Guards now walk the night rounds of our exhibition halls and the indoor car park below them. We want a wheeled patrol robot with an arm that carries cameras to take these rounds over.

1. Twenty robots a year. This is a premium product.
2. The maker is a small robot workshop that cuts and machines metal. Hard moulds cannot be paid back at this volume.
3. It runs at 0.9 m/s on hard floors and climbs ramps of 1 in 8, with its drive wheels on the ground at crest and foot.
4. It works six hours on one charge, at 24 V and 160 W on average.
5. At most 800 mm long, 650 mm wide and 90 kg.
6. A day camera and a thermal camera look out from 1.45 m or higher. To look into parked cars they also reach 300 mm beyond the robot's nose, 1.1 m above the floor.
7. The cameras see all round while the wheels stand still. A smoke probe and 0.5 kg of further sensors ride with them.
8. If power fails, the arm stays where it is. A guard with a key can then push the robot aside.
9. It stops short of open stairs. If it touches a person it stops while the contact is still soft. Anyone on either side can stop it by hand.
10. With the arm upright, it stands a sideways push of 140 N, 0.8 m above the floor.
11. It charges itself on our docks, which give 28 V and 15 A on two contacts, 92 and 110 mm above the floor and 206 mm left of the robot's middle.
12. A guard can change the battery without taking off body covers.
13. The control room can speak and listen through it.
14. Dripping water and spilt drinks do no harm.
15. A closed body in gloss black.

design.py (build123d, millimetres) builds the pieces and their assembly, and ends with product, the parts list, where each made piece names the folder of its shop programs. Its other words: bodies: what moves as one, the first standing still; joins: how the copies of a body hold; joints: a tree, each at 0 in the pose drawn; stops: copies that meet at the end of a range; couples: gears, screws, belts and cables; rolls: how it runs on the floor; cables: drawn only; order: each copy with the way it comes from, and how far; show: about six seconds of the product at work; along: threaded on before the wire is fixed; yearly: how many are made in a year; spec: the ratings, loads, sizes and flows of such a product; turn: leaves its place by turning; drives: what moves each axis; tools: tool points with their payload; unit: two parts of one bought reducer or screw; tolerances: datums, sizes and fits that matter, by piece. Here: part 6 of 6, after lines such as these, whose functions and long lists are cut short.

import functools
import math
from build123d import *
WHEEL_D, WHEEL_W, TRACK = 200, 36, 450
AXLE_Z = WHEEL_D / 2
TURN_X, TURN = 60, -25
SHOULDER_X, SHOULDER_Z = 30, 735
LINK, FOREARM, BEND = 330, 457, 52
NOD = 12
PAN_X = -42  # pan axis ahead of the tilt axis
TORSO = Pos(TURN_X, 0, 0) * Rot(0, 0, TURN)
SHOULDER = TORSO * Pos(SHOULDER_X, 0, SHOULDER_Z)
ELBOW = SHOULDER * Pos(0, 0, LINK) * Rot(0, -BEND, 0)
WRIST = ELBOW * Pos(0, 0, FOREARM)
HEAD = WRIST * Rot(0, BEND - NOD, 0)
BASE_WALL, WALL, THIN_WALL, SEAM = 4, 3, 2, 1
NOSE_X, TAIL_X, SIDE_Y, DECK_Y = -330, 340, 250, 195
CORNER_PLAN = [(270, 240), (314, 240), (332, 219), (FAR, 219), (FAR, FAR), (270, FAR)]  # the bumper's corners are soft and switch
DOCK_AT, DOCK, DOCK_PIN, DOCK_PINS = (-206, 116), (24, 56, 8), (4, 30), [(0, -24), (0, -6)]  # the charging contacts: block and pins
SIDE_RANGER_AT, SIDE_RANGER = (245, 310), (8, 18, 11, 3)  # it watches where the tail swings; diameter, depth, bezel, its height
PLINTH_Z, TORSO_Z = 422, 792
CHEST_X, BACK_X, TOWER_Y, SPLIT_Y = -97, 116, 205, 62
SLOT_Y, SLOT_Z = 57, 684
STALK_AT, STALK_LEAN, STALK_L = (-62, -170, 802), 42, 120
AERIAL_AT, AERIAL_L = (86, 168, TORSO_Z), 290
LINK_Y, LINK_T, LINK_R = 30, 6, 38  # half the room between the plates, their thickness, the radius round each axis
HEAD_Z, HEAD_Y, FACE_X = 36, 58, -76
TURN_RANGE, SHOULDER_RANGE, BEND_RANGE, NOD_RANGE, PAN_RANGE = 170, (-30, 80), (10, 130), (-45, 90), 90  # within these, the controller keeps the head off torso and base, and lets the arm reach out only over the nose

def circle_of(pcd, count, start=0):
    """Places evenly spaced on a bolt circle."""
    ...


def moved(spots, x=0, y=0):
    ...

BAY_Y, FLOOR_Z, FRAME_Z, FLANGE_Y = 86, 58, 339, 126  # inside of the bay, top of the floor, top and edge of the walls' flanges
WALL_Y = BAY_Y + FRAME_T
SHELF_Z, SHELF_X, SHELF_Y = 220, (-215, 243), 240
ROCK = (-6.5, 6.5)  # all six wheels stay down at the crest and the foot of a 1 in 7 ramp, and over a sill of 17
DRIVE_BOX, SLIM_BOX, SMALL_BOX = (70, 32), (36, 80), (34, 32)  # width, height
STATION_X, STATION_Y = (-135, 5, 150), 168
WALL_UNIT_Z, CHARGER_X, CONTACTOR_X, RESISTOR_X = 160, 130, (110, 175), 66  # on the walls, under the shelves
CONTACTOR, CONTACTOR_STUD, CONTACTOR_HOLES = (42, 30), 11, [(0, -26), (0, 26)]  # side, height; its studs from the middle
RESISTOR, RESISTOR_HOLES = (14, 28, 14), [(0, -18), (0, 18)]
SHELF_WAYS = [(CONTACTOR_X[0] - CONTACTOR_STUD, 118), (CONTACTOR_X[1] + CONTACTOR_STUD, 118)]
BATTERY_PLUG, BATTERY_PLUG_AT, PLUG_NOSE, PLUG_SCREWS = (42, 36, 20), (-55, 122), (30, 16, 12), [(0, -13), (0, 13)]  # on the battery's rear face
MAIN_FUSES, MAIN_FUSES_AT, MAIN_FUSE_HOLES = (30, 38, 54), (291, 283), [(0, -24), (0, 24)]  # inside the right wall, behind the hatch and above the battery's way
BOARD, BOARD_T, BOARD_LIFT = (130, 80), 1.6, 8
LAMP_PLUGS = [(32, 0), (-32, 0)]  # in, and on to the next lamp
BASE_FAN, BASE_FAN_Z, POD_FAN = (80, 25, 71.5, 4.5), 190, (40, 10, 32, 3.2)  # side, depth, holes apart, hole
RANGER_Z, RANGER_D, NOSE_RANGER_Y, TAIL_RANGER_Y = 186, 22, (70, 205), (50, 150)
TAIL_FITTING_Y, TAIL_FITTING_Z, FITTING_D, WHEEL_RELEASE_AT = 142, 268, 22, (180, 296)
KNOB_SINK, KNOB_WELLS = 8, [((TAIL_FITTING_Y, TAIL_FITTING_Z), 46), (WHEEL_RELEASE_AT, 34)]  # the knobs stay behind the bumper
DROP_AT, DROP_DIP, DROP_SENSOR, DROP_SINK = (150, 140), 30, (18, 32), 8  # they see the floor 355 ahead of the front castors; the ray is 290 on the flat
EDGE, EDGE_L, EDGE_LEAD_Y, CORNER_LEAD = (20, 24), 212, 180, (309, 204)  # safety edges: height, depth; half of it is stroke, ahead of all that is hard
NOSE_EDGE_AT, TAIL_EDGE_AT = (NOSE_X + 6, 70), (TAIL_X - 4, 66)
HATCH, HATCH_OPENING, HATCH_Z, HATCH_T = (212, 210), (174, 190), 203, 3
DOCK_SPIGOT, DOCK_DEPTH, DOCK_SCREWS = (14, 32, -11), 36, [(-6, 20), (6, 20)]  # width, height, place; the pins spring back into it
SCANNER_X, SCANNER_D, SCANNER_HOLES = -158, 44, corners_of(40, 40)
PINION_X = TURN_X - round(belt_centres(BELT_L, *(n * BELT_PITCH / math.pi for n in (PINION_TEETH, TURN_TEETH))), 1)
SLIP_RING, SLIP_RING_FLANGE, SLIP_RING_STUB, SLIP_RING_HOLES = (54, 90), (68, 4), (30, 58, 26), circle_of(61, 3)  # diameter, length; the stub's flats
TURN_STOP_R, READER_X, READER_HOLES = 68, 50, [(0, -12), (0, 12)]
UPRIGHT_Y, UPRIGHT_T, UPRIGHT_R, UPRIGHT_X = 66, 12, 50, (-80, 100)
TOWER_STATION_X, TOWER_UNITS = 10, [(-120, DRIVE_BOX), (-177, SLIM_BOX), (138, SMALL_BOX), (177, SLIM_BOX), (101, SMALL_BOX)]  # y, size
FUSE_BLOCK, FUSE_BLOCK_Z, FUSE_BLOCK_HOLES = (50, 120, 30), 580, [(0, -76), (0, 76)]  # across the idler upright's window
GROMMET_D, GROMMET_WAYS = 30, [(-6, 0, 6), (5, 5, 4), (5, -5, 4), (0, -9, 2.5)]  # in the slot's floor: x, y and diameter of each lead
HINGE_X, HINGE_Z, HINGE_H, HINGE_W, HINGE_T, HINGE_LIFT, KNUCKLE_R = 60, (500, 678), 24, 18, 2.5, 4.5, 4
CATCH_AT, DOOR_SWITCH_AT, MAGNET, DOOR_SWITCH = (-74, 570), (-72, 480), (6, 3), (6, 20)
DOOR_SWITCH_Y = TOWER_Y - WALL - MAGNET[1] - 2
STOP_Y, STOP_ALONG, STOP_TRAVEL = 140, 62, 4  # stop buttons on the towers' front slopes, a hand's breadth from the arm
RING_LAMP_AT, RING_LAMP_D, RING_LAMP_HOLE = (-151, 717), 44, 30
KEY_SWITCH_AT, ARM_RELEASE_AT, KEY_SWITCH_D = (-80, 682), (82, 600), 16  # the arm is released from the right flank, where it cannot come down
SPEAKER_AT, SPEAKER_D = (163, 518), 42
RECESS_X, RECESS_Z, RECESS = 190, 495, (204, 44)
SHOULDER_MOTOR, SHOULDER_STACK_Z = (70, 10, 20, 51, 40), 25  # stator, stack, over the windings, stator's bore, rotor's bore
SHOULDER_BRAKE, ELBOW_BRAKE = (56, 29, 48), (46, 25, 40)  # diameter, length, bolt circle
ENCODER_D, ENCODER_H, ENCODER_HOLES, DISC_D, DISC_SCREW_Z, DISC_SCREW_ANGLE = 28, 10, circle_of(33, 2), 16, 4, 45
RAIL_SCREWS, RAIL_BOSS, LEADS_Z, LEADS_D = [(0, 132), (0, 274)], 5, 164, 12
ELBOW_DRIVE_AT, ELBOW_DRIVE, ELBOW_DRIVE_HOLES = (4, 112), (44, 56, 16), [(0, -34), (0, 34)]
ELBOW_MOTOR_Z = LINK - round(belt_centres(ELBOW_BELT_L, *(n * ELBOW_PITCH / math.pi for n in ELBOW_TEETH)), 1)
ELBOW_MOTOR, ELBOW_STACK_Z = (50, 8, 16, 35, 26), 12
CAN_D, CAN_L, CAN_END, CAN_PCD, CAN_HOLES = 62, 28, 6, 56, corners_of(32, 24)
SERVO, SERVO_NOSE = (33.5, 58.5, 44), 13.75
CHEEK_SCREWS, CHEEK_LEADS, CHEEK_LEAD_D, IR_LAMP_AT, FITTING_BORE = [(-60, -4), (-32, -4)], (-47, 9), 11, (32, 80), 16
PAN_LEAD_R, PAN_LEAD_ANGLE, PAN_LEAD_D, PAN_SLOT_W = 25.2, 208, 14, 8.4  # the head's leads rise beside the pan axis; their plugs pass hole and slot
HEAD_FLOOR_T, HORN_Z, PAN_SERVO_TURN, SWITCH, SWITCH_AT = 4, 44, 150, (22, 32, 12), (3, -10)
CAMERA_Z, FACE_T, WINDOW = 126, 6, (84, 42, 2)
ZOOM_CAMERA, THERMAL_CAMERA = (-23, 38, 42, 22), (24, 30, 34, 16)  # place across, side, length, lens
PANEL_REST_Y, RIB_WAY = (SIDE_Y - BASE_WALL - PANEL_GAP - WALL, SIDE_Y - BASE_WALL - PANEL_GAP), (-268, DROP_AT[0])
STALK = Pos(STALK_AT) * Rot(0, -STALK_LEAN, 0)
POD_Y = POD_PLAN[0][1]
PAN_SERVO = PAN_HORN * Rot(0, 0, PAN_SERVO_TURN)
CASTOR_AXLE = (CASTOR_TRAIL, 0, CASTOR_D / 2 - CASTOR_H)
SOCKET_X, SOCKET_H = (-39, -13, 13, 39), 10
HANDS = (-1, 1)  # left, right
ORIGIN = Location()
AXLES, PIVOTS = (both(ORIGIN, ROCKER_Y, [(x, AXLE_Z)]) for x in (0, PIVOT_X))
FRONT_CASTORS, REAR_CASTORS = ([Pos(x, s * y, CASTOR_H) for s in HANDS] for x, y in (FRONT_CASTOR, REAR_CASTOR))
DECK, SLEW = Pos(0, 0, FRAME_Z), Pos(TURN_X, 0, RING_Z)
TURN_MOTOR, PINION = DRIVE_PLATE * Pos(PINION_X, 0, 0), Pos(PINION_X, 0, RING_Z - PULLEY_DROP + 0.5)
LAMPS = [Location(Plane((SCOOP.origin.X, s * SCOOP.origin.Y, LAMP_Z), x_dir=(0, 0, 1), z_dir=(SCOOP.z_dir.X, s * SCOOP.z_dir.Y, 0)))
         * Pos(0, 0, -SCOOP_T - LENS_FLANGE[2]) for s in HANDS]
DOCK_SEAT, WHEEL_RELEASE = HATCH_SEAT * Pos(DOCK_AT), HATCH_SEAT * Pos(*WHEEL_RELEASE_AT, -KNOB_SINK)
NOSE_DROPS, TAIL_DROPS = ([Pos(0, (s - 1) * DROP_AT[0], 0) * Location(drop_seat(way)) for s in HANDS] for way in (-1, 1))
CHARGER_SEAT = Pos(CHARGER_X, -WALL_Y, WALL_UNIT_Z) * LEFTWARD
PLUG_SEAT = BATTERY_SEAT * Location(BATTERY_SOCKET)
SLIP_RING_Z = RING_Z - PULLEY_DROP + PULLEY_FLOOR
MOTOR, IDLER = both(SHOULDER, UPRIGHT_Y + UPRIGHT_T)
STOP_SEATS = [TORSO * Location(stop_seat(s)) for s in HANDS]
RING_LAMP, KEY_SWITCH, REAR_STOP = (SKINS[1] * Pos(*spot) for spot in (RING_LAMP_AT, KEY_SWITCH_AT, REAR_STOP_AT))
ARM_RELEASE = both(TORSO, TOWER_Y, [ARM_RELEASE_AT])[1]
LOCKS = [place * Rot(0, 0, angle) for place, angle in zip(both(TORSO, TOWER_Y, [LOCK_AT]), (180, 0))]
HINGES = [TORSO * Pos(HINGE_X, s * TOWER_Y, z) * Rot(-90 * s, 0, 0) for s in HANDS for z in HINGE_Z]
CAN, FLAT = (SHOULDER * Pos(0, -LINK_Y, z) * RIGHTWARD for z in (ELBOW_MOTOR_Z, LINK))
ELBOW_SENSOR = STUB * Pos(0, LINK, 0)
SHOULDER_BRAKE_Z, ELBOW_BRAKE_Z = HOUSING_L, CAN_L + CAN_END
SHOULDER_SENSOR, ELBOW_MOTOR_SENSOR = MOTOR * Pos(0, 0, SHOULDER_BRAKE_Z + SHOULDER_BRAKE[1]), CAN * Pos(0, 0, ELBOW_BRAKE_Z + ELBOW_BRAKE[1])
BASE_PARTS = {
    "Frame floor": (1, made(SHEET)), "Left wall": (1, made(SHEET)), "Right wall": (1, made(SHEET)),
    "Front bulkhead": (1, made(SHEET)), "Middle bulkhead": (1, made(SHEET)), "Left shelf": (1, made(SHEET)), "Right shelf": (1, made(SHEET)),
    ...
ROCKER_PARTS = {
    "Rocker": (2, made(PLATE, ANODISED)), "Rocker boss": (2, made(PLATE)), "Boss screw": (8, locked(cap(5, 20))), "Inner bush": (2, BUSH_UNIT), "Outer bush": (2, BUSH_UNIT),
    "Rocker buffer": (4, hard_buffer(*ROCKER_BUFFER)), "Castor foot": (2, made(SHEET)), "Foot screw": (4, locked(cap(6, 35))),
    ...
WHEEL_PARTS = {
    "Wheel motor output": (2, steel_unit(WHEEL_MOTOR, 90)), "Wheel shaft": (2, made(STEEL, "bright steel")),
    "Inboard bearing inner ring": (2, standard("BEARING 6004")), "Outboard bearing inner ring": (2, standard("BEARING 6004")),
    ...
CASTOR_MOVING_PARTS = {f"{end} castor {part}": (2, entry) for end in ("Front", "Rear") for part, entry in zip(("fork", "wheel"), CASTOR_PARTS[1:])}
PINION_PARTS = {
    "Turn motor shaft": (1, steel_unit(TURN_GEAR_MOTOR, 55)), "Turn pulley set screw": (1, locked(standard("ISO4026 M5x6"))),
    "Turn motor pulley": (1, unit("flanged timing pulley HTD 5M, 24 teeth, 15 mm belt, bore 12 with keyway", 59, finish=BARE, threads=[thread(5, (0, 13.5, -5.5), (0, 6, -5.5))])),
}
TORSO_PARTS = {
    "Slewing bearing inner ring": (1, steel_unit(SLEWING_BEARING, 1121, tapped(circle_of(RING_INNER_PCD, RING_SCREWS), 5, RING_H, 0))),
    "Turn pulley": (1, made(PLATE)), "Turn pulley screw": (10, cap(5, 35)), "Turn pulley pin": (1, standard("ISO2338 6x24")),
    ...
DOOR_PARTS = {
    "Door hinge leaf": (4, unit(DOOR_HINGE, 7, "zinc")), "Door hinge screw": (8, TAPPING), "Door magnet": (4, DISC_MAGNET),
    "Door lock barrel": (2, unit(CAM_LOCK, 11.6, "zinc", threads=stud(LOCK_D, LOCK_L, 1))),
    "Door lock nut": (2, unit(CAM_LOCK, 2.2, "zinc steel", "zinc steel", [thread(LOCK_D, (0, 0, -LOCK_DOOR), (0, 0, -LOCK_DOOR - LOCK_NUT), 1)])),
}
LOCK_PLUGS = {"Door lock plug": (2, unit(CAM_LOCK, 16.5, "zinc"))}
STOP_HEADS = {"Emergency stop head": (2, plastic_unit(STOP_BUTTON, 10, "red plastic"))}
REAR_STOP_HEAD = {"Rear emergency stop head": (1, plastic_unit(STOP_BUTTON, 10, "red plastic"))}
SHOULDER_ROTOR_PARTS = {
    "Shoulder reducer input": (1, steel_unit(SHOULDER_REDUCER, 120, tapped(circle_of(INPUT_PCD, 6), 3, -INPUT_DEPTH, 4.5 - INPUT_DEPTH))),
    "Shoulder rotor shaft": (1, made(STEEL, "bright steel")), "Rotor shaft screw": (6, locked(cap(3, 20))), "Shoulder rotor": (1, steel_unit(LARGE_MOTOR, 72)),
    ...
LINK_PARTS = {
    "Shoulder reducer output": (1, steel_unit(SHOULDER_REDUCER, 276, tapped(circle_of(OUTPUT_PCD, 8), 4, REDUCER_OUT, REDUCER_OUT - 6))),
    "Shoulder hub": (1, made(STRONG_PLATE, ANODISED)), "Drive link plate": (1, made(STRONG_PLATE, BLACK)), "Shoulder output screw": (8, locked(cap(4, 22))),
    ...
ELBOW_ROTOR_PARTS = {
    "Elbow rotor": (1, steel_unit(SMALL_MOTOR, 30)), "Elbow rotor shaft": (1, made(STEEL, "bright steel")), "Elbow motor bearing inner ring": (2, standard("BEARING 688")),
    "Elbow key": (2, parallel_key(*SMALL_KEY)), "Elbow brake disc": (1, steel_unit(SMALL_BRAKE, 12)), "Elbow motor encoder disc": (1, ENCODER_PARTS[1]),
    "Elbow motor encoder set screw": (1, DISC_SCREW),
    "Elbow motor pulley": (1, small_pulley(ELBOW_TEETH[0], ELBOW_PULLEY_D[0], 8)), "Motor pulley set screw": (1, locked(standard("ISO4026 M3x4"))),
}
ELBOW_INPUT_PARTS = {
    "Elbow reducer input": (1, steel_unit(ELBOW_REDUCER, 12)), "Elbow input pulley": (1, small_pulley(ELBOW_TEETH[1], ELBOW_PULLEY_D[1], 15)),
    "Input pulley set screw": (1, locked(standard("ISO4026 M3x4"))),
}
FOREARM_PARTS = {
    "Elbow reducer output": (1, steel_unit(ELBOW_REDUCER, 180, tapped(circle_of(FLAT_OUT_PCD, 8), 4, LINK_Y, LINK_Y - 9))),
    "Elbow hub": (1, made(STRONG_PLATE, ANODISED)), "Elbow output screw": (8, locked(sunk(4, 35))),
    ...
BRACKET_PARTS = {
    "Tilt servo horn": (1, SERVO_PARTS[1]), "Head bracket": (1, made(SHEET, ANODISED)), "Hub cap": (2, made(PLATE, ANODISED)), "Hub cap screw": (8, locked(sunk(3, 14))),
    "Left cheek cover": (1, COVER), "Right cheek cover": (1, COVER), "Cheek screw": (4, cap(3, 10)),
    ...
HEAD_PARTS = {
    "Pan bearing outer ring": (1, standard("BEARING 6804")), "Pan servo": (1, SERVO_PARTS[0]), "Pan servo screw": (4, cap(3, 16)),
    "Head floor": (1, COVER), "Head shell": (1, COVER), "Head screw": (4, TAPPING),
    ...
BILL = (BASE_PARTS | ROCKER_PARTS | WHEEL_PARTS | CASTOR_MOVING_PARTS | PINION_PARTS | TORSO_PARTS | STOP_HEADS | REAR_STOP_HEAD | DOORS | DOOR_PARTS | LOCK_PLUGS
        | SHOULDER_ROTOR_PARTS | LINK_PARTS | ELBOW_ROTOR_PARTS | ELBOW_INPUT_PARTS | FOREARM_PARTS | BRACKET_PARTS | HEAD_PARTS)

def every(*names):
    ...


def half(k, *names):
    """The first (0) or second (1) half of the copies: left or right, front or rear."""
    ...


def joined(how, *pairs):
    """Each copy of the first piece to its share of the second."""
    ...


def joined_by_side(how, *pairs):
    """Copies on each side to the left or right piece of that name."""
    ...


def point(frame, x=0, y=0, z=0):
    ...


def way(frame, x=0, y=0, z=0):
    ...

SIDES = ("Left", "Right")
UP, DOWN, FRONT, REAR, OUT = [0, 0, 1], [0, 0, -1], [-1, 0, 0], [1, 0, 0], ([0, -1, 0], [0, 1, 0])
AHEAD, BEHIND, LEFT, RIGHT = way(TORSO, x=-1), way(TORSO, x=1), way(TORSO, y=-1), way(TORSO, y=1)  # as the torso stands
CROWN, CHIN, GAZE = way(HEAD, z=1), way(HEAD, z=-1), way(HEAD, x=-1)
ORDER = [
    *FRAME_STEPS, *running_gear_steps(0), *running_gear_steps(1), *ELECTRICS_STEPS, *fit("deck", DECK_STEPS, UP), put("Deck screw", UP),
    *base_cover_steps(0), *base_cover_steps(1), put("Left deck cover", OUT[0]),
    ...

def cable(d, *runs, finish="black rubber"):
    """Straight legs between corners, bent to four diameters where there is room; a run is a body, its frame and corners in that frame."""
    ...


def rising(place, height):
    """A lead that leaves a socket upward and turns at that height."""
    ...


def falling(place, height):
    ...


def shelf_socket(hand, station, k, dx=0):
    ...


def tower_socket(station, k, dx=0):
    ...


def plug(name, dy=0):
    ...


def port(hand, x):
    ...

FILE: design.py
def terminal(x, way, dy=0):
    """On the upper (1) or lower (-1) side of the torso's fuse block."""
    return x, UPRIGHT_Y + UPRIGHT_T + FUSE_BLOCK[2] / 2 + dy, FUSE_BLOCK_Z + way * FUSE_BLOCK[0] / 2


def relay_socket(k, dx=0):
    """In the safety relay's outer row."""
    x, y, z = shelf_socket(1, 2, k, dx)
    return x, 2 * STATION_Y - y, z


def plug_lead(y):
    """Out of the top of the battery's plug."""
    return point(PLUG_SEAT, y, BATTERY_PLUG[1] / 2, BATTERY_PLUG[2] / 2)


def main_fuse(face, a, b):
    """On the top (x, y), the front (y, z) or the inner end (x, z) of the battery's fuse block; its lid is the rear face."""
    (x, z), (height, length, depth) = MAIN_FUSES_AT, MAIN_FUSES
    return {"top": (a, b, z + height / 2), "front": (x - length / 2, a, b), "end": (a, BAY_Y - depth, b)}[face]


def contactor_stud(k, way):
    return CONTACTOR_X[k] + way * CONTACTOR_STUD, WALL_Y + CONTACTOR[1] + 7, WALL_UNIT_Z + 7


def shelf_way(k):
    x, y = SHELF_WAYS[k]
    return x, y + 5, SHELF_Z - 10


def charger_socket(k):
    return point(CHARGER_SEAT, SOCKET_X[k], DRIVE_BOX[0] / 2 - 10, DRIVE_BOX[1] + SOCKET_H)


def drop_lead(seat, length=14):
    return [point(seat, z=-DROP_SENSOR[1] - z) for z in (0, length)]


def lamp_lead(k, end):
    return [point(LAMPS[k], *LAMP_PLUGS[end], z) for z in (-BOARD_T, -34)]


def base(*spots):
    return "base", ORIGIN, *spots


def torso(*spots):
    return "torso", TORSO, *spots


def link(*spots):
    return "lower link", SHOULDER, *spots


def side_cables(k):
    s, side = HANDS[k], SIDES[k].lower()
    nose, tail, inner_tail, (lamp_y, lamp_z) = NOSE_X + 20, TAIL_X - 20, TAIL_X + HATCH_T - 20, IR_LAMP_AT
    (nose_x, nose_z), (tail_x, tail_z), edge_y = NOSE_EDGE_AT, TAIL_EDGE_AT, s * EDGE_LEAD_Y
    switch_x, switch_z = DOOR_SWITCH_AT
    to_lamp = ([(-50, -34, CAMERA_Z - ZOOM_CAMERA[1] / 2), (-50, -34, lamp_z)],
               [(ZOOM_BACK, -10, 112), (-16, -10, 112), (-20, 14, 102), (-52, lamp_y + 4, 101), (-52, lamp_y + 4, lamp_z)])[k]
    return [
        cable(7, base(*rising(shelf_socket(s, 1, 2), 294), (18, s * 46, 262)), (f"{side} rocker", ORIGIN, (-16, s * 46, 195), (0, s * 46, 165), (0, s * 46, AXLE_Z + 36))),
        cable(3, base((nose, s * NOSE_RANGER_Y[0], RANGER_Z), (-250, s * 68, RANGER_Z), (-222, s * 62, RANGER_Z), port(s, -36))),
        cable(3, base((nose, s * NOSE_RANGER_Y[1], RANGER_Z), (-296, s * NOSE_RANGER_Y[1], RANGER_Z), (-296, s * 120, 190), (-296, s * 65, 192), *falling(port(s, -30), 192))),
        cable(3, base((inner_tail, s * TAIL_RANGER_Y[0], RANGER_Z), (311, s * TAIL_RANGER_Y[0], RANGER_Z), (311, s * 24, 196), (331, s * 24, 224), (331, s * 24, 318),
                      (309, s * 106, 326), (306, s * 106, 192), (306, s * 146, 192), (tail, s * 146, 192))),  # unplugged at the hatch when that comes off
        cable(3, base((SIDE_RANGER_AT[0], s * (SIDE_Y - SIDE_RANGER[1]), SIDE_RANGER_AT[1]), (SIDE_RANGER_AT[0], s * 218, SIDE_RANGER_AT[1]), (-184, s * 218, 296),
                      *falling(port(s, 2), 296))),
        # from the safety relay: each wheel drive's torque-off and limit inputs, and each wheel's brake
        cable(4, base(*rising(relay_socket(0, -4 * s), 281 - 3 * s), *([(42, 150, 276), (36, 100, 256), (36, -100, 256)] if s < 0 else []),
                      *falling(shelf_socket(s, 1, 2, 6.5), 278))),
        cable(3, base(*rising(relay_socket(1, -4 * s), 298 - 2 * s), (4 * s - 42, 180, 298 - 2 * s), (4 * s - 42, 110, 268), (4 * s - 42, s * 18, 250)),
              (f"{side} rocker", ORIGIN, (-16, s * 18, 190), (0, s * 18, 160), (0, s * 18, AXLE_Z + 31))),
        cable(3, base((tail, s * TAIL_RANGER_Y[1], RANGER_Z - 4), (290, s * TAIL_RANGER_Y[1], RANGER_Z - 4), (270, s * 104, 224), (-190, s * 98, 224), (-190, s * 98, 258),
                      *falling(port(s, -22), 258))),
        # each soft corner to its safety edge, that to the drop sensor beside it, and all on to the safety relay
        cable(3, base((CORNER_LEAD[0], s * CORNER_PLAN[0][1], tail_z), (CORNER_LEAD[0], s * CORNER_LEAD[1], tail_z), (tail_x, s * CORNER_LEAD[1], tail_z))),
        cable(3, base((nose_x, edge_y, nose_z), (-314, edge_y, nose_z), (-314, edge_y, 150), (-280, s * 172, 172), *drop_lead(NOSE_DROPS[k] * Pos(4 * s, 0, 0))[::-1])),
        cable(3, base((tail_x, edge_y, tail_z), (328, edge_y, tail_z), (324, s * 184, 150), (290, s * 172, 172), *drop_lead(TAIL_DROPS[k] * Pos(4 * s, 0, 0))[::-1])),
        cable(4, base(*drop_lead(NOSE_DROPS[k], 29), (RIB_WAY[0], s * RIB_WAY[1], 280), *([(-176, -110, 280), (-160, 105, 280)] if s < 0 else [(-215, 112, 284)]),
                      (60, 106, 284 + 3 * s), (76, 140, 284 + 3 * s), *falling(shelf_socket(1, 2, 0, 4 * s), 284 + 3 * s))),
        cable(4, base(*drop_lead(TAIL_DROPS[k], 24), (276, s * 122, 326), *([(276, 122, 326)] if s < 0 else []), *falling(shelf_socket(1, 2, 3, 5 + 2 * s), 326))),
        # each door switch in series with the stop button of its tower
        cable(3, torso((switch_x, s * (DOOR_SWITCH_Y - DOOR_SWITCH[1]), switch_z), (switch_x, s * 160, switch_z), (-62, s * 160, 590), (-10, s * 150, 630)),
              ("torso", STOP_SEATS[k], (6 * s, 0, -58), (6 * s, 0, -40))),
        cable(4, torso(*rising(terminal(-30 + 6 * s, 1), 628), *([(-6, 40, 622), (-6, -100, 622)] if s < 0 else [])), ("torso", STOP_SEATS[k], (0, 0, -68), (0, 0, -40))),
        cable(3, torso(*rising(tower_socket(1, 3, 3 * s), 574 + 5 * k), (60 + 5 * k, -50, 574), (64 + 5 * k, s * 20, 524), (SPEAKER_AT[0], s * 30, 524),
                       (SPEAKER_AT[0], s * 90, SPEAKER_AT[1]), (SPEAKER_AT[0], s * (POD_Y - WALL - 16), SPEAKER_AT[1]))),
        cable(3, ("head", HEAD, *to_lamp, (FACE_X + 12, s * lamp_y, lamp_z))),
    ]


def through_the_slot(k):
    """Up through a way of the grommet."""
    x, y, _ = GROMMET_WAYS[k]
    return [(SHOULDER_X + x, y, z) for z in (636, SLOT_Z + 20)]


def up_the_arm(k, y):
    """Through the shoulder's axis, behind the elbow motor, round the elbow and, after one loose turn, along the forearm.

    From the drawn bend to the limit of 130 degrees the way round the root grows by 35; the turn gives that by closing from a radius of 20 to 14.
    """
    near, far = y - 5, y - 10
    return [torso(*through_the_slot(k)), link((-2, y, 10), (20, y, 70), (29, y, 150), (29, y, 250), (36, y, 310)),
            ("forearm", ELBOW, (36, y, 6), (48, y, 60), (61, y, 105), (61, y, 142), (21, y, 142), (21, near, 102), (58, near, 102), (58, near, 165), (10, far, 240), (-2, far, 360))]


def to_the_head(y):
    """The slack loop under the tilt axis."""
    return [("forearm", ELBOW, (-5, y, 392), (-46, y, 398)), ("bracket", HEAD, (-34, y, -66), (-62, y, -30))]


TILT_SOCKET = FOREARM + SERVO_NOSE - SERVO[1]
ELBOW_SOCKETS = [ELBOW_DRIVE_AT[1] + dz for dz in (-21, 21)]
ELBOW_SOCKET_Y = ELBOW_DRIVE[2] + 10 - LINK_Y
ZOOM_BACK, THERMAL_BACK = (FACE_X + FACE_T + size[2] for size in (ZOOM_CAMERA, THERMAL_CAMERA))
NETWORK_WAY, SERVO_WAY = (moved(circle_of(2 * PAN_LEAD_R, 1, PAN_LEAD_ANGLE + angle), PAN_X)[0] for angle in (-4.5, 4.5))
SWITCH_TOP, SLIP_RING_TOP, STUB_Z = HEAD_Z + HEAD_FLOOR_T + SWITCH[2], SLIP_RING_Z + SLIP_RING[1], SLIP_RING_Z - SLIP_RING_STUB[1] + 8
KNOB_X = TAIL_X - KNOB_SINK
PRECHARGE_Y, PRECHARGE_Z = WALL_Y + CONTACTOR[1] + 6, WALL_UNIT_Z - 11  # the resistor's leads, one from each stud of the second contactor
# Rails
#   battery 25.6 V, 40 A: battery, its plug, fuse block (50 A), isolator, power board (main fuse 40 A), and back by the fuse block's minus bar.
#     The plug's signal poles take the battery's CAN to the computer, which docks with a fifth of the charge left
#   charging 28 V, 15 A: dock contacts or socket (30 A), charging diode (30 A), fuse block (25 A, so 60% of its rating), battery, and back by the minus
#     bar and the diode's common return, all in 4 mm2. It joins ahead of the isolator, and the diode keeps the outside contacts dead. The computer feeds
#     and reads the beacon's receiver. The socket's pilot poles keep the drives off while a plug is in
#   drive rail 24 V, 30 A: power board (30 A), two contactors in series, then with CAN to the right wheel, left wheel and turn drives, and by the
#     slip ring to the torso fuse block: shoulder drive (20 A), elbow drive (7.5 A), servo converter (5 A). The second contactor closes 0.5 s after
#     the first, when its resistor has charged the drives. Each drive feeds its motor (25 A peak, elbow 15 A) and its encoders, and in the arm and turn its brake
#   wheel brakes 24 V, 0.5 A each: from the safety relay's own outputs, so that a coasting motor cannot hold them open; the computer asks it to park
#   servo 12 V, 8 A: servo converter, torso fuse block (5 A), tilt servo, pan servo; their bus is one RS-485 port of the router
#   control rail 24 V, 10 A, not switched: power board to safety relay, base converter, base fan (0.5 A), tail lamps (0.5 A), and by the slip ring
#     and torso fuse block to the head converter (3 A); all on it bears 28 V
#   base 12 V, 10 A: converter to computer, whose fused ports feed and read the scanner and the ten rangers
#   torso 12 V, 5 A, not switched: head converter, torso fuse block to pod fan (1 A), gas probe with the sensor socket on its lead (1 A; read by the router's other RS-485 port) and router
#     (3 A). The router's Ethernet leads feed the intercom (speakers, microphone) and the head's switch, and that both cameras; the zoom camera
#     switches the infrared lamps. A stop leaves all of these running
#   brake release 24 V, 5 A: fuse block, ahead of the isolator, to two key switches. The wheel release joins the brakes' leads at the relay's terminals;
#     the arm release, by the slip ring, those of turn, shoulder and elbow at their drives' plugs while it is held; each through a diode. Either key opens
#     both channels of the stop loop. The freed arm sinks against its shorted windings, at under 10 degrees a second; the freed wheels coast,
#     so that the robot can be pushed
#   stop loop, two channels: stop buttons, door switches, arm release and reset switch, by through terminals and slip ring to the safety relay, which also
#     reads the wheel release, the safety edges with the soft corners, the computer's heartbeat and the contactors' mirror contacts. It cuts the wheel
#     brakes' supply and the torque of all five drives (those in the torso by the slip ring), drops both contactors and lights the ring lamp
# Stopping, with 36 ms of delay and a tyre friction of 0.4: 270 from 0.9 m/s, the controller's cap, 19 from 0.2 and 7 from 0.1; down 1 in 7, which is taken at 0.3 m/s, 160
#   scanner and rangers slow the robot to 0.2 m/s within 800 of anything and to 0.1 within 250; an edge has 10 of stroke left when it trips
#   in a turn that speed is the tail corner's, and the tail does not swing toward anything that its side ranger sees within 170
#   a drop sensor's ray is 430 at most over the crest of 1 in 7, and opens its output at 450, a drop of 80; the computer reads the distance too, through
#     the relay's terminals, and stops for a sudden step of 17. An open output stops the robot as above; the relay then lets go by itself, and holds
#     only the wheel drives' limit inputs for that direction, so the robot backs away
# Ties hold the leads to frame and spacers, except in the forearm's loose turn, the loop under the tilt axis and the head; they are not drawn
CABLES = [
    # the battery's leads are slack, so that its plug lifts clear above the hatch
    cable(7, base(*rising(plug_lead(-13), 318), (283, -30, 312), (283, 0, 284), main_fuse("end", 283, 284)), finish="red rubber"),
    cable(7, base(*rising(plug_lead(1), 308), (299, -20, 304), (299, 6, 284), main_fuse("end", 299, 284))),
    cable(3, base(*rising(plug_lead(13), 294), (262, -60, 296), (205, -80, 282), (-100, -80, 282), *falling(port(-1, 28), 240))),
    cable(7, base(*rising(main_fuse("top", 281, 72), 320), (258, 142, 320), (258, 142, 273), (KNOB_X - 40, 142, 273)), finish="red rubber"),
    cable(7, base((KNOB_X - 40, 142, 263), (250, 142, 263), (205, 178, 290), *falling(plug("battery", -5), 290)), finish="red rubber"),
    cable(7, base(main_fuse("front", 70, 288), (236, 70, 288), (222, 60, 338), (222, 188, 332), (160, 188, 308), *falling(plug("battery", 5), 308))),
    cable(7, base((TAIL_X - 30, -TAIL_FITTING_Y, TAIL_FITTING_Z), (262, -TAIL_FITTING_Y, TAIL_FITTING_Z), (262, -182, 196), (163, -182, 185), charger_socket(2))),
    cable(7, base(point(DOCK_SEAT, 0, DOCK_SPIGOT[2] - 4, -DOCK_DEPTH), (280, DOCK_AT[0], 104), (255, -190, 160), (189, -176, 185), (169, -160, 185), charger_socket(3))),
    cable(3, base(point(DOCK_SEAT, 0, DOCK_SPIGOT[2] + 10, -DOCK_DEPTH), (286, DOCK_AT[0], 116), (262, -210, 240), (-164, -210, 240), (-164, -200, 276),
                  *falling(port(-1, 20), 276))),
    cable(6, base(charger_socket(1), (117, -186, 185), (254, -186, 178), (254, -150, 250), (254, -120, 332), (246, 40, 332), (246, 40, 290), main_fuse("front", 40, 290)),
          finish="red rubber"),
    cable(6, base(charger_socket(0), (91, -196, 185), (110, -196, 204), (256, -196, 204), (256, -196, 226), (247, -150, 254), (240, -120, 332), (236, 52, 326), (240, 52, 282),
                  main_fuse("front", 52, 282))),
    cable(3, base((TAIL_X - 30, 6 - TAIL_FITTING_Y, TAIL_FITTING_Z), (284, -136, TAIL_FITTING_Z), (284, -125, 340), (230, 125, 345), *falling(shelf_socket(1, 2, 3, -3), 300))),
    cable(4, base(*rising(main_fuse("top", 298, 76), 316), (282, 130, 316), (282, *WHEEL_RELEASE_AT), (KNOB_X - 24, *WHEEL_RELEASE_AT)), finish="red rubber"),
    cable(5, base((KNOB_X - 24, WHEEL_RELEASE_AT[0] + 5, WHEEL_RELEASE_AT[1]), (250, 193, 296), *falling(relay_socket(3), 290))),
    cable(9, base(*rising(plug("drives"), 314), *falling(shelf_way(1), 314), contactor_stud(1, 1))),
    cable(9, base(*((x, y, WALL_UNIT_Z) for x, y, _ in (contactor_stud(1, -1 - 7 / CONTACTOR_STUD), contactor_stud(0, 1 + 7 / CONTACTOR_STUD))))),
    cable(9, base(contactor_stud(0, -1), *rising(shelf_way(0), 298), *falling(shelf_socket(1, 1, 3), 298))),
    cable(3, base(*rising(shelf_socket(1, 2, 2, -5), 284), (SHELF_WAYS[1][0] - 7, 114, 284), (SHELF_WAYS[1][0] - 7, 114, WALL_UNIT_Z + CONTACTOR[0] / 2))),
    cable(3, base((CONTACTOR_X[1] - CONTACTOR[0] / 2, 105, 150), (CONTACTOR_X[0] + CONTACTOR[0] / 2, 105, 150))),
    cable(3, base((CONTACTOR_X[0] - CONTACTOR_STUD - 7, PRECHARGE_Y, WALL_UNIT_Z), (RESISTOR_X, PRECHARGE_Y, WALL_UNIT_Z), (RESISTOR_X, WALL_Y + RESISTOR[2], WALL_UNIT_Z))),
    cable(3, base((CONTACTOR_X[0] + CONTACTOR_STUD - 5, PRECHARGE_Y, WALL_UNIT_Z - 5), (CONTACTOR_X[0], PRECHARGE_Y, PRECHARGE_Z), (RESISTOR_X, PRECHARGE_Y, PRECHARGE_Z),
                  (RESISTOR_X, WALL_Y + RESISTOR[2], PRECHARGE_Z))),
    cable(8, base(*rising(shelf_socket(1, 1, 0), 301), *falling(shelf_socket(-1, 1, 0), 301))),
    cable(7, base(*rising(shelf_socket(-1, 1, 3), 292), *falling(shelf_socket(-1, 2, 0), 292))),
    cable(7, base(*rising(shelf_socket(-1, 2, 2), 320), (110, -112, 320), (-162, -112, 320), (-162, 0, 225), (-162, 0, 169), (PINION_X - 34, 0, 169))),
    cable(4, base(*rising(relay_socket(2), 284), (194, 150, 284), (190, 100, 276), (190, -100, 276), *falling(shelf_socket(-1, 2, 3), 282))),
    cable(4, base((TURN_X + READER_X, -17, 297), (TURN_X + READER_X, -70, 297), *falling(shelf_socket(-1, 2, 1), 297))),
    cable(5, base(*rising(shelf_socket(-1, 1, 1), 285), (-50, -172, 285), (-195, -172, 285), *falling(port(-1, -9), 285))),
    cable(6, base(*rising(plug("converter"), 290), *falling(shelf_socket(-1, 0, 1), 290))),
    cable(5, base(*rising(plug("relay"), 324), *falling(shelf_socket(1, 2, 1, 4), 324))),
    cable(5, base(*rising(port(1, 32), 304), (-140, 118, 304), *falling(shelf_socket(1, 2, 1, -4), 304))),
    cable(6, base(*rising(shelf_socket(-1, 0, 0), 287), *falling(port(-1, 10), 287))),
    cable(5, base((SCANNER_X + 25, 15, 362), (-112, 15, 362), (-94, 45, 362), (-94, 45, 305), (-168, 45, 305), (-168, 62, 230), port(1, 18))),
    cable(3, base(*rising(plug("fan"), 268), (-180, 50, 268), (-240, 59, 181), (-282, 59, 181), (-282, BASE_FAN[0] / 2, 181))),
    cable(3, base(*lamp_lead(1, 0), (250, 212, 272), (-140, 212, 272), *falling(plug("lamps"), 272))),
    cable(3, base(*lamp_lead(1, 1), (288, 170, 182), (288, 170, 335), (288, -170, 335), (288, -170, 246), *lamp_lead(0, 0)[::-1])),
    *side_cables(0), *side_cables(1),
    # to the slip ring's stub, and on from its body
    cable(4, base(main_fuse("front", 40, STUB_Z), (180, 76, STUB_Z - 8), (TURN_X, 76, STUB_Z - 8), (TURN_X, SLIP_RING_STUB[2] / 2, STUB_Z)), finish="red rubber"),
    cable(9, base(*rising(shelf_socket(1, 1, 1), 306), (-8, 60, STUB_Z), (20, 0, STUB_Z), (TURN_X - SLIP_RING_STUB[0] / 2, 0, STUB_Z))),
    cable(7, base(*rising(shelf_socket(1, 2, 2, 4), 305), (150, 60, STUB_Z - 2), (120, 0, STUB_Z), (TURN_X + SLIP_RING_STUB[0] / 2, 0, STUB_Z))),
    cable(6, base(*rising(port(-1, 36), 185), (-130, -42, 215), (-30, -50, 262), (TURN_X, -55, STUB_Z), (TURN_X, -SLIP_RING_STUB[2] / 2, STUB_Z))),
    cable(9, torso(*rising((-4, 8, SLIP_RING_TOP), 512), *falling(terminal(-4, -1), 512))),
    cable(7, torso(*rising((9, 0, SLIP_RING_TOP), 520), *falling(terminal(9, -1), 520))),
    cable(6, torso(*rising((-12, -6, SLIP_RING_TOP), 500), (-38, 50, 530), (-38, 110, 540), (-38, 135, 570), *falling(tower_socket(3, 0), 570))),
    # in the torso
    cable(7, torso(*rising(terminal(-18, -1), 522), *falling(tower_socket(0, 0), 522))),
    *(cable(4, torso(tower_socket(4, k), terminal(TOWER_STATION_X + SOCKET_X[k], -1, 1))) for k in (0, 3)),
    *(cable(4, torso(*rising(tower_socket(2, k), 500), (TOWER_STATION_X + SOCKET_X[k], 103, 530), terminal(TOWER_STATION_X + SOCKET_X[k], -1, 10))) for k in (0, 3)),
    cable(4, torso(*rising(terminal(45, 1, 8), 626), *falling(tower_socket(3, 3, -4), 626))),
    cable(6, torso(*rising(tower_socket(0, 2, -4), 600), (SHOULDER_X, -98, 660)), ("torso", MOTOR, (0, 2 - SHOULDER_MOTOR[0] / 2, 20))),
    cable(3, torso(*rising(tower_socket(0, 2, 5), 520), (SHOULDER_X, -150, 660)), ("torso", MOTOR, (0, -SHOULDER_BRAKE[0] / 2, SHOULDER_BRAKE_Z + 20))),
    cable(4, torso(*rising(tower_socket(0, 3, -4), 520), (36, -150, 600), (SHOULDER_X, -163, 670)), ("torso", SHOULDER_SENSOR, (0, -ENCODER_D / 2 - 4, 4))),
    cable(4, torso(*rising(tower_socket(0, 3, 4), 505), (53, 50, 505), (48, 50, 630), (SHOULDER_X, 83, 655)), ("torso", IDLER, (0, -ENCODER_D / 2 - 4, 5))),
    cable(3, torso(*rising(terminal(56, 1), 620), (52, -90, 620), (70, *KEY_SWITCH_AT), (BACK_X - 24, *KEY_SWITCH_AT))),
    cable(3, torso(*rising(terminal(50, 1), 626), (46, -100, 626), (72, RING_LAMP_AT[0], 650), (72, *RING_LAMP_AT), (BACK_X - 22, *RING_LAMP_AT))),
    cable(5, torso(*rising(terminal(63, 1, 9), 634), (ARM_RELEASE_AT[0], 140, 634)), ("torso", ARM_RELEASE, (0, 0, -55), (0, 0, -24))),
    # the rear stop button in series with that of the right tower
    cable(4, ("torso", STOP_SEATS[1], (-6, 0, -40), (-6, 0, -56)), ("torso", REAR_STOP, (0, 0, -58), (0, 0, -40))),
    cable(3, torso(*rising(terminal(60, -1), 514), (58, 30, 514), (150, 30, 514), (177, 42, 514), (177, 42, RECESS_Z), (177, POD_FAN[0] / 2, RECESS_Z))),
    cable(3, torso(*rising(tower_socket(3, 3, 5), 600), (*AERIAL_AT[:2], 700), (*AERIAL_AT[:2], TORSO_Z - 12))),
    cable(5, torso(*rising(tower_socket(3, 2), 556), (23, 125, 544), (23, -100, 544), *falling(tower_socket(1, 2), 556))),
    cable(2.5, torso(*rising(tower_socket(1, 0), 660)), ("torso", TORSO * STALK, (0, 0, -80), (0, 0, STALK_L - 6))),
    # up the arm
    cable(6, torso(*rising(terminal(8, 1), 636), *through_the_slot(0)), link((-10, -2, 10), (-4, 20, 60), (-4, 20, ELBOW_SOCKETS[0]), (-4, ELBOW_SOCKET_Y, ELBOW_SOCKETS[0]))),
    cable(4, link((-10, ELBOW_SOCKET_Y, ELBOW_SOCKETS[1]), (-10, 14, ELBOW_SOCKETS[1]), (-8, 14, 162), (0, -7, 170)), ("lower link", CAN, (0, 2 - ELBOW_MOTOR[0] / 2, CAN_L - 6))),
    cable(2.5, link((-3, ELBOW_SOCKET_Y, ELBOW_SOCKETS[1]), (-3, 20, ELBOW_SOCKETS[1]), (0, 20, 150), (0, 20, ELBOW_MOTOR_Z - ELBOW_BRAKE[0] / 2))),
    cable(2.5, link((6, ELBOW_SOCKET_Y, ELBOW_SOCKETS[1]), (6, 10, ELBOW_SOCKETS[1]), (2, 14, LEADS_Z + 2), (1, 47, LEADS_Z + 2), (0, 47, ELBOW_MOTOR_Z - 16), (0, 37, ELBOW_MOTOR_Z - 16))),
    cable(2.5, link((14, ELBOW_SOCKET_Y, ELBOW_SOCKETS[1]), (14, 20, ELBOW_SOCKETS[1]), (1, 20, LEADS_Z - 2), (1, 42, LEADS_Z - 2), (20, 42, 185), (20, 42, 280), (0, 41, 295)),
          ("lower link", ELBOW_SENSOR, (0, -ENCODER_D / 2 - 4, 5))),
    cable(4, torso(*rising(terminal(24, 1), 636)), *up_the_arm(1, 19), ("forearm", ELBOW, (0, 12, 395), (0, 12, TILT_SOCKET))),
    cable(4, torso(*rising(tower_socket(3, 1), 636), (20, 60, 636)), *up_the_arm(2, 11), *to_the_head(0), ("bracket", HEAD, (*NETWORK_WAY, 5), (*NETWORK_WAY, 56)),
          ("head", HEAD, (-58, -24, 100), (-20, -28, 98), (0, -20, 76), (0, -20, SWITCH_TOP))),
    cable(2.5, torso(*rising(terminal(36, 1), 636)), *up_the_arm(3, 6), *to_the_head(-7), ("bracket", HEAD, (-47, -14, 8), (-47, -46, 8), (-48, -46, 24), (FACE_X + 14, -46, 22))),
    cable(3, ("forearm", ELBOW, (0, 5, TILT_SOCKET), (0, 5, 398), (-46, 5, 398)), ("bracket", HEAD, (-34, 5, -66), (-56, -6, -30), (*SERVO_WAY, 5), (*SERVO_WAY, 56)),
          ("head", HEAD, (-54, -32, 88), (-22, -30, 84)), ("head", HEAD * PAN_SERVO, (-32, -20, 0), (-SERVO[0] / 2, -20, 0))),
    cable(3, ("head", HEAD, *rising((0, -10, SWITCH_TOP), 84), (-14, ZOOM_CAMERA[0], CAMERA_Z - 4), (ZOOM_BACK, ZOOM_CAMERA[0], CAMERA_Z - 4))),
    cable(3, ("head", HEAD, *rising((0, 0, SWITCH_TOP), 88), (-16, THERMAL_CAMERA[0], CAMERA_Z), (THERMAL_BACK, THERMAL_CAMERA[0], CAMERA_Z))),
    # from the probe on to the sensor socket
    cable(2.5, ("bracket", HEAD, (FACE_X + 14, -45, 13), (-52, -45, 13), (-52, -45, -30), (FACE_X + 14, -45, -30))),
]


# ================================================================ the product
def hinge(name, on, place, axis, limits=None, moves=None, **more):
    return {"name": name, "type": "hinge", "on": on, "moves": moves or name, "at": place, "axis": axis, **({"range": list(limits)} if limits else {}), **more}


def side_bodies(k):
    side = SIDES[k].lower()
    return {f"{side} rocker": half(k, *ROCKER_PARTS), f"{side} wheel": half(k, *WHEEL_PARTS), f"{side} door": [f"{SIDES[k]} door-1", *half(k, *DOOR_PARTS)],
            **{f"{side} {name.lower()}": half(k, name) for name in CASTOR_MOVING_PARTS | STOP_HEADS | LOCK_PLUGS}}

def side_joints(k):
    side, hand = SIDES[k].lower(), HANDS[k]
    # the floor sets the rocker; a pair of magnets holds the door shut while it is locked; the stop button has its own spring and latch
    joints = [hinge(f"{side} rocker", "base", point(PIVOTS[k]), OUT[1], ROCK, holds_by="load"),
              hinge(f"{side} wheel", f"{side} rocker", [0, hand * TRACK / 2, AXLE_Z], OUT[0]),
              hinge(f"{side} door", "torso", point(HINGES[2 * k], z=HINGE_LIFT), [0, 0, -hand], (0, 90), holds_by="hand", after={f"{side} door lock plug": 90}),
              hinge(f"{side} door lock plug", f"{side} door", point(LOCKS[k]), way(LOCKS[k], z=-hand), (0, 90), holds_by=half(k, "Door lock plug", "Door lock barrel")),
              hinge(f"{side} emergency stop head", "torso", point(STOP_SEATS[k]), way(STOP_SEATS[k], z=-1), (0, STOP_TRAVEL), holds_by="hand") | {"type": "slide"}]
    for end, on, seat in (("front", f"{side} rocker", FRONT_CASTORS[k]), ("rear", "base", REAR_CASTORS[k])):
        joints += [hinge(f"{side} {end} castor fork", on, point(seat), UP), hinge(f"{side} {end} castor wheel", f"{side} {end} castor fork", point(seat, *CASTOR_AXLE), OUT[0])]
    return joints


def side_stops(k):
    side, door = SIDES[k], f"{SIDES[k].lower()} door"
    return [*({"joint": f"{side.lower()} rocker", "at": angle, "between": [copy, f"{side} shelf-1"]} for angle, copy in zip(ROCK[::-1], half(k, "Rocker buffer"))),
            {"joint": door, "at": 0, "between": [f"{side} door-1", f"{side} tower shell-1"]},
            {"joint": door, "at": 90, "between": [half(k, "Door hinge leaf")[0], half(k, "Tower hinge leaf")[0]]}]


product = {
    "name": "001 wheeled security patrol robot with camera arm",
    "yearly": 20,
    "pieces": {name: entry if "bought" in entry else {"folder": name.lower().replace(" ", "_"), **entry} for name, (_, entry) in BILL.items()},
    "bodies": {"base": every(*BASE_PARTS), **side_bodies(0), **side_bodies(1), "turn pinion": every(*PINION_PARTS), "torso": every(*TORSO_PARTS), "rear emergency stop head": every(*REAR_STOP_HEAD),
               "shoulder rotor": every(*SHOULDER_ROTOR_PARTS), "lower link": every(*LINK_PARTS), "elbow rotor": every(*ELBOW_ROTOR_PARTS),
               "elbow input": every(*ELBOW_INPUT_PARTS), "forearm": every(*FOREARM_PARTS), "bracket": every(*BRACKET_PARTS), "head": every(*HEAD_PARTS)},
    "joins": [
        *joined("weld", *((f"{side} wall", other) for side in SIDES for other in ("Frame floor", "Front bulkhead", "Middle bulkhead", "Battery shelf", f"{side} shelf")),
                ("Front bulkhead", "Frame floor"), ("Middle bulkhead", "Frame floor"), ("Middle bulkhead", "Battery shelf")),
        *joined_by_side("weld", ("Gusset", "wall"), ("Gusset", "shelf")),
        *(["Battery shelf-1", half(k, "Gusset")[1], "weld"] for k in (0, 1)),
        *([copy, f"{SIDES[k % 2]} wall-1", "press"] for k, copy in enumerate(every("Deck nut"))),
        *joined("press", ("Inner bush", "Rocker boss"), ("Outer bush", "Rocker boss"),
                ("Inboard bearing inner ring", "Wheel shaft"), ("Outboard bearing inner ring", "Wheel shaft"),
                ("Turn pulley pin", "Turn pulley"), ("Turn stop pin", "Drive plate"), ("Upright dowel", "Torso floor"), ("Arm stop pin", "Idler link plate"),
                ("Shoulder motor bearing inner ring", "Shoulder rotor shaft"), ("Shoulder idler bearing inner ring", "Idler stub"),
                ("Dock contact", "Dock contact block"), ("Elbow hub", "Forearm root"), ("Elbow idler bearing inner ring", "Elbow hub"), ("Pan bearing inner ring", "Pan hub")),
        *joined_by_side("press", ("Tilt stop pin", "forearm plate"), ("Hatch insert", "tail cover")),
        *([copy, f"{cover}-1", "press"] for name, covers in (("Link cover insert", ("Link cover", "Link front cover")), ("Forearm cover insert", ("Forearm cover", "Forearm belly cover")))
          for k, cover in enumerate(covers) for copy in half(k, name)),
        *([copy, seat, "press"] for copy, seat in zip(every("Elbow motor bearing outer ring"), every("Elbow motor housing", "Elbow motor cap"))),
        *joined("snap", ("Wheel circlip", "Wheel shaft")),
        *joined("glue", ("Turn encoder ring", "Turn pulley"), ("Shoulder stator", "Shoulder motor housing"), ("Shoulder rotor", "Shoulder rotor shaft"),
                ("Elbow stator", "Elbow motor housing"), ("Elbow rotor", "Elbow rotor shaft"), ("Microphone", "Stalk"), ("Pod grille", "Pod"), ("Speaker", "Pod"),
                ("Inboard bearing outer ring", "Bearing housing"), ("Outboard bearing outer ring", "Bearing housing"),
                ("Shoulder motor bearing outer ring", "Shoulder motor housing"), ("Shoulder idler bearing outer ring", "Idler upright"),
                ("Elbow motor bearing inner ring", "Elbow rotor shaft"), ("Elbow idler bearing outer ring", "Idler link plate"), ("Pan bearing outer ring", "Head floor"),
                ("Gas probe", "Left cheek cover"), ("Sensor socket", "Left cheek cover"), ("Head window", "Head shell"), ("Infrared lamp", "Head shell"), ("Head network switch", "Head floor"),
                ("Tilt stop sleeve", "Tilt stop pin"), ("Pan stop sleeve", "Pan stop screw"), ("Shelf cable bush", "Right shelf"), ("Pan cable bush", "Head bracket"),
                ("Turn stop sleeve", "Turn stop pin"), ("Arm stop sleeve", "Arm stop pin"), ("Strap pad", "Battery strap"),
                ("Bulkhead cable bush", "Front bulkhead"), ("Link cable bush", "Idler link plate"), ("Cheek cable bush", "Head bracket"), ("Slot grommet", "Chest panel"),
                ("Nose gasket", "Right nose cover"), ("Front deck gasket", "Right deck cover"), ("Rear deck gasket", "Right deck cover"), ("Tail gasket", "Right tail cover"),
                ("Slot gasket", "Chest panel"), ("Crown seal", "Chest panel"), ("Scanner seal", "Laser scanner"), *((f"{side} corner bumper", f"{side} tail cover") for side in SIDES)),
        *([copy, seat, "glue"] for copy, seat in zip(every("Shoulder seal"), every("Shoulder reducer housing", "Shoulder stop"))),
        *joined_by_side("glue", ("Panel block", "side panel"), ("Tower magnet", "tower shell"), ("Door magnet", "door"), ("Door switch", "tower shell"),
                        ("Nose ranger", "nose cover"), ("Nose safety edge", "nose cover"), ("Nose drop sensor", "nose cover"),
                        ("Tail safety edge", "tail cover"), ("Tail drop sensor", "tail cover"), ("Side ranger", "tail cover"), ("Tower gasket", "tower shell")),
        *([copy, seat, "glue"] for copy, seat in zip(every("Tail ranger"), every("Battery hatch", "Left tail cover", "Battery hatch", "Right tail cover"))),
    ],
    "joints": [
        *side_joints(0), *side_joints(1),
        hinge("turn", "base", point(SLEW), UP, (-TURN_RANGE - TURN, TURN_RANGE - TURN), "torso"),
        hinge("turn pinion", "base", point(PINION), UP),
        hinge("rear emergency stop head", "torso", point(REAR_STOP), way(REAR_STOP, z=-1), (0, STOP_TRAVEL), holds_by="hand") | {"type": "slide"},
        hinge("shoulder", "torso", point(SHOULDER), LEFT, SHOULDER_RANGE, "lower link"),
        hinge("shoulder rotor", "torso", point(MOTOR), LEFT),
        hinge("elbow", "lower link", point(ELBOW), LEFT, [angle - BEND for angle in BEND_RANGE], "forearm"),
        hinge("elbow input", "lower link", point(FLAT), LEFT),
        hinge("elbow rotor", "lower link", point(CAN), LEFT),
        hinge("tilt", "forearm", point(WRIST), LEFT, [angle - NOD for angle in NOD_RANGE], "bracket"),
        hinge("pan", "bracket", point(HEAD, PAN_X, 0, HEAD_Z), CROWN, (-PAN_RANGE, PAN_RANGE), "head"),
    ],
    "stops": [*side_stops(0), *side_stops(1)],
    "couples": [
        {"follows": "turn pinion", "drive": "turn", "between": ["Turn motor pulley-1", "Turn pulley-1"], "belt": "Turn belt-1"},
        {"follows": "shoulder rotor", "drive": "shoulder", "ratio": -100, "between": ["Shoulder reducer input-1", "Shoulder reducer output-1"], "unit": True},
        {"follows": "elbow input", "drive": "elbow", "ratio": -100, "between": ["Elbow reducer input-1", "Elbow reducer output-1"], "unit": True},
        {"follows": "elbow rotor", "drive": "elbow input", "between": ["Elbow motor pulley-1", "Elbow input pulley-1"], "belt": "Elbow belt-1"},
    ],
    "rolls": {"along": FRONT, "wheels": [[f"{side.lower()} {joint}", f"{name}-{k + 1}"] for k, side in enumerate(SIDES)
                                         for joint, name in (("wheel", "Tyre"), ("front castor wheel", "Front castor wheel"), ("rear castor wheel", "Rear castor wheel"))]},
    "drives": [
        *({"joint": f"{side.lower()} wheel", "by": half(k, "Wheel motor", "Wheel motor output"), "rated": 10, "peak": 25, "speed": 570, "brake": True} for k, side in enumerate(SIDES)),
        {"joint": "turn", "by": ["Turn motor-1", "Turn motor shaft-1"], "rated": 15, "peak": 20, "speed": 45, "brake": True},
        {"joint": "shoulder", "by": ["Shoulder stator-1", "Shoulder rotor-1"], "rated": 40, "peak": 80, "speed": 30, "brake": True},
        {"joint": "elbow", "by": ["Elbow stator-1", "Elbow rotor-1"], "rated": 20, "peak": 45, "speed": 40, "brake": True},
        {"joint": "tilt", "by": ["Tilt servo-1", "Tilt servo horn-1"], "rated": 3, "peak": 6, "speed": 60},
        {"joint": "pan", "by": ["Pan servo-1", "Pan servo horn-1"], "rated": 2, "peak": 6, "speed": 60},
    ],
    "tools": [{"on": "Head window-1", "at": point(HEAD, FACE_X, 0, CAMERA_Z), "payload_kg": 0.5}],
    # the idler upright is dowelled from below once it lies on its bearing; the last reaming is done then, but stands in each piece's own program
    "tolerances": {"together": [["Torso floor", "Drive upright"], ["Torso floor", "Idler upright"]]},
    "cables": CABLES,
    "order": ORDER,
    "show": [
        {"move": {"roll": 500, "turn": -TURN}, "seconds": 1.5},
        {"move": {"shoulder": 55, "elbow": -25, "tilt": 10}, "seconds": 1.5},
        {"move": {"pan": -60, "tilt": -45}, "seconds": 0.8},
        {"move": {"pan": 60}, "seconds": 1.2},
        {"move": {"shoulder": 0, "elbow": 0, "tilt": 0, "pan": 0}, "seconds": 1.5},
        {"move": {"turn": 70}, "seconds": 1.2},
        {"move": {"turn": 0}, "seconds": 1.5},
    ],
    "spec": {"grams": 80000, "volts": 24, "watts": 160, "run_hours": 6},
}
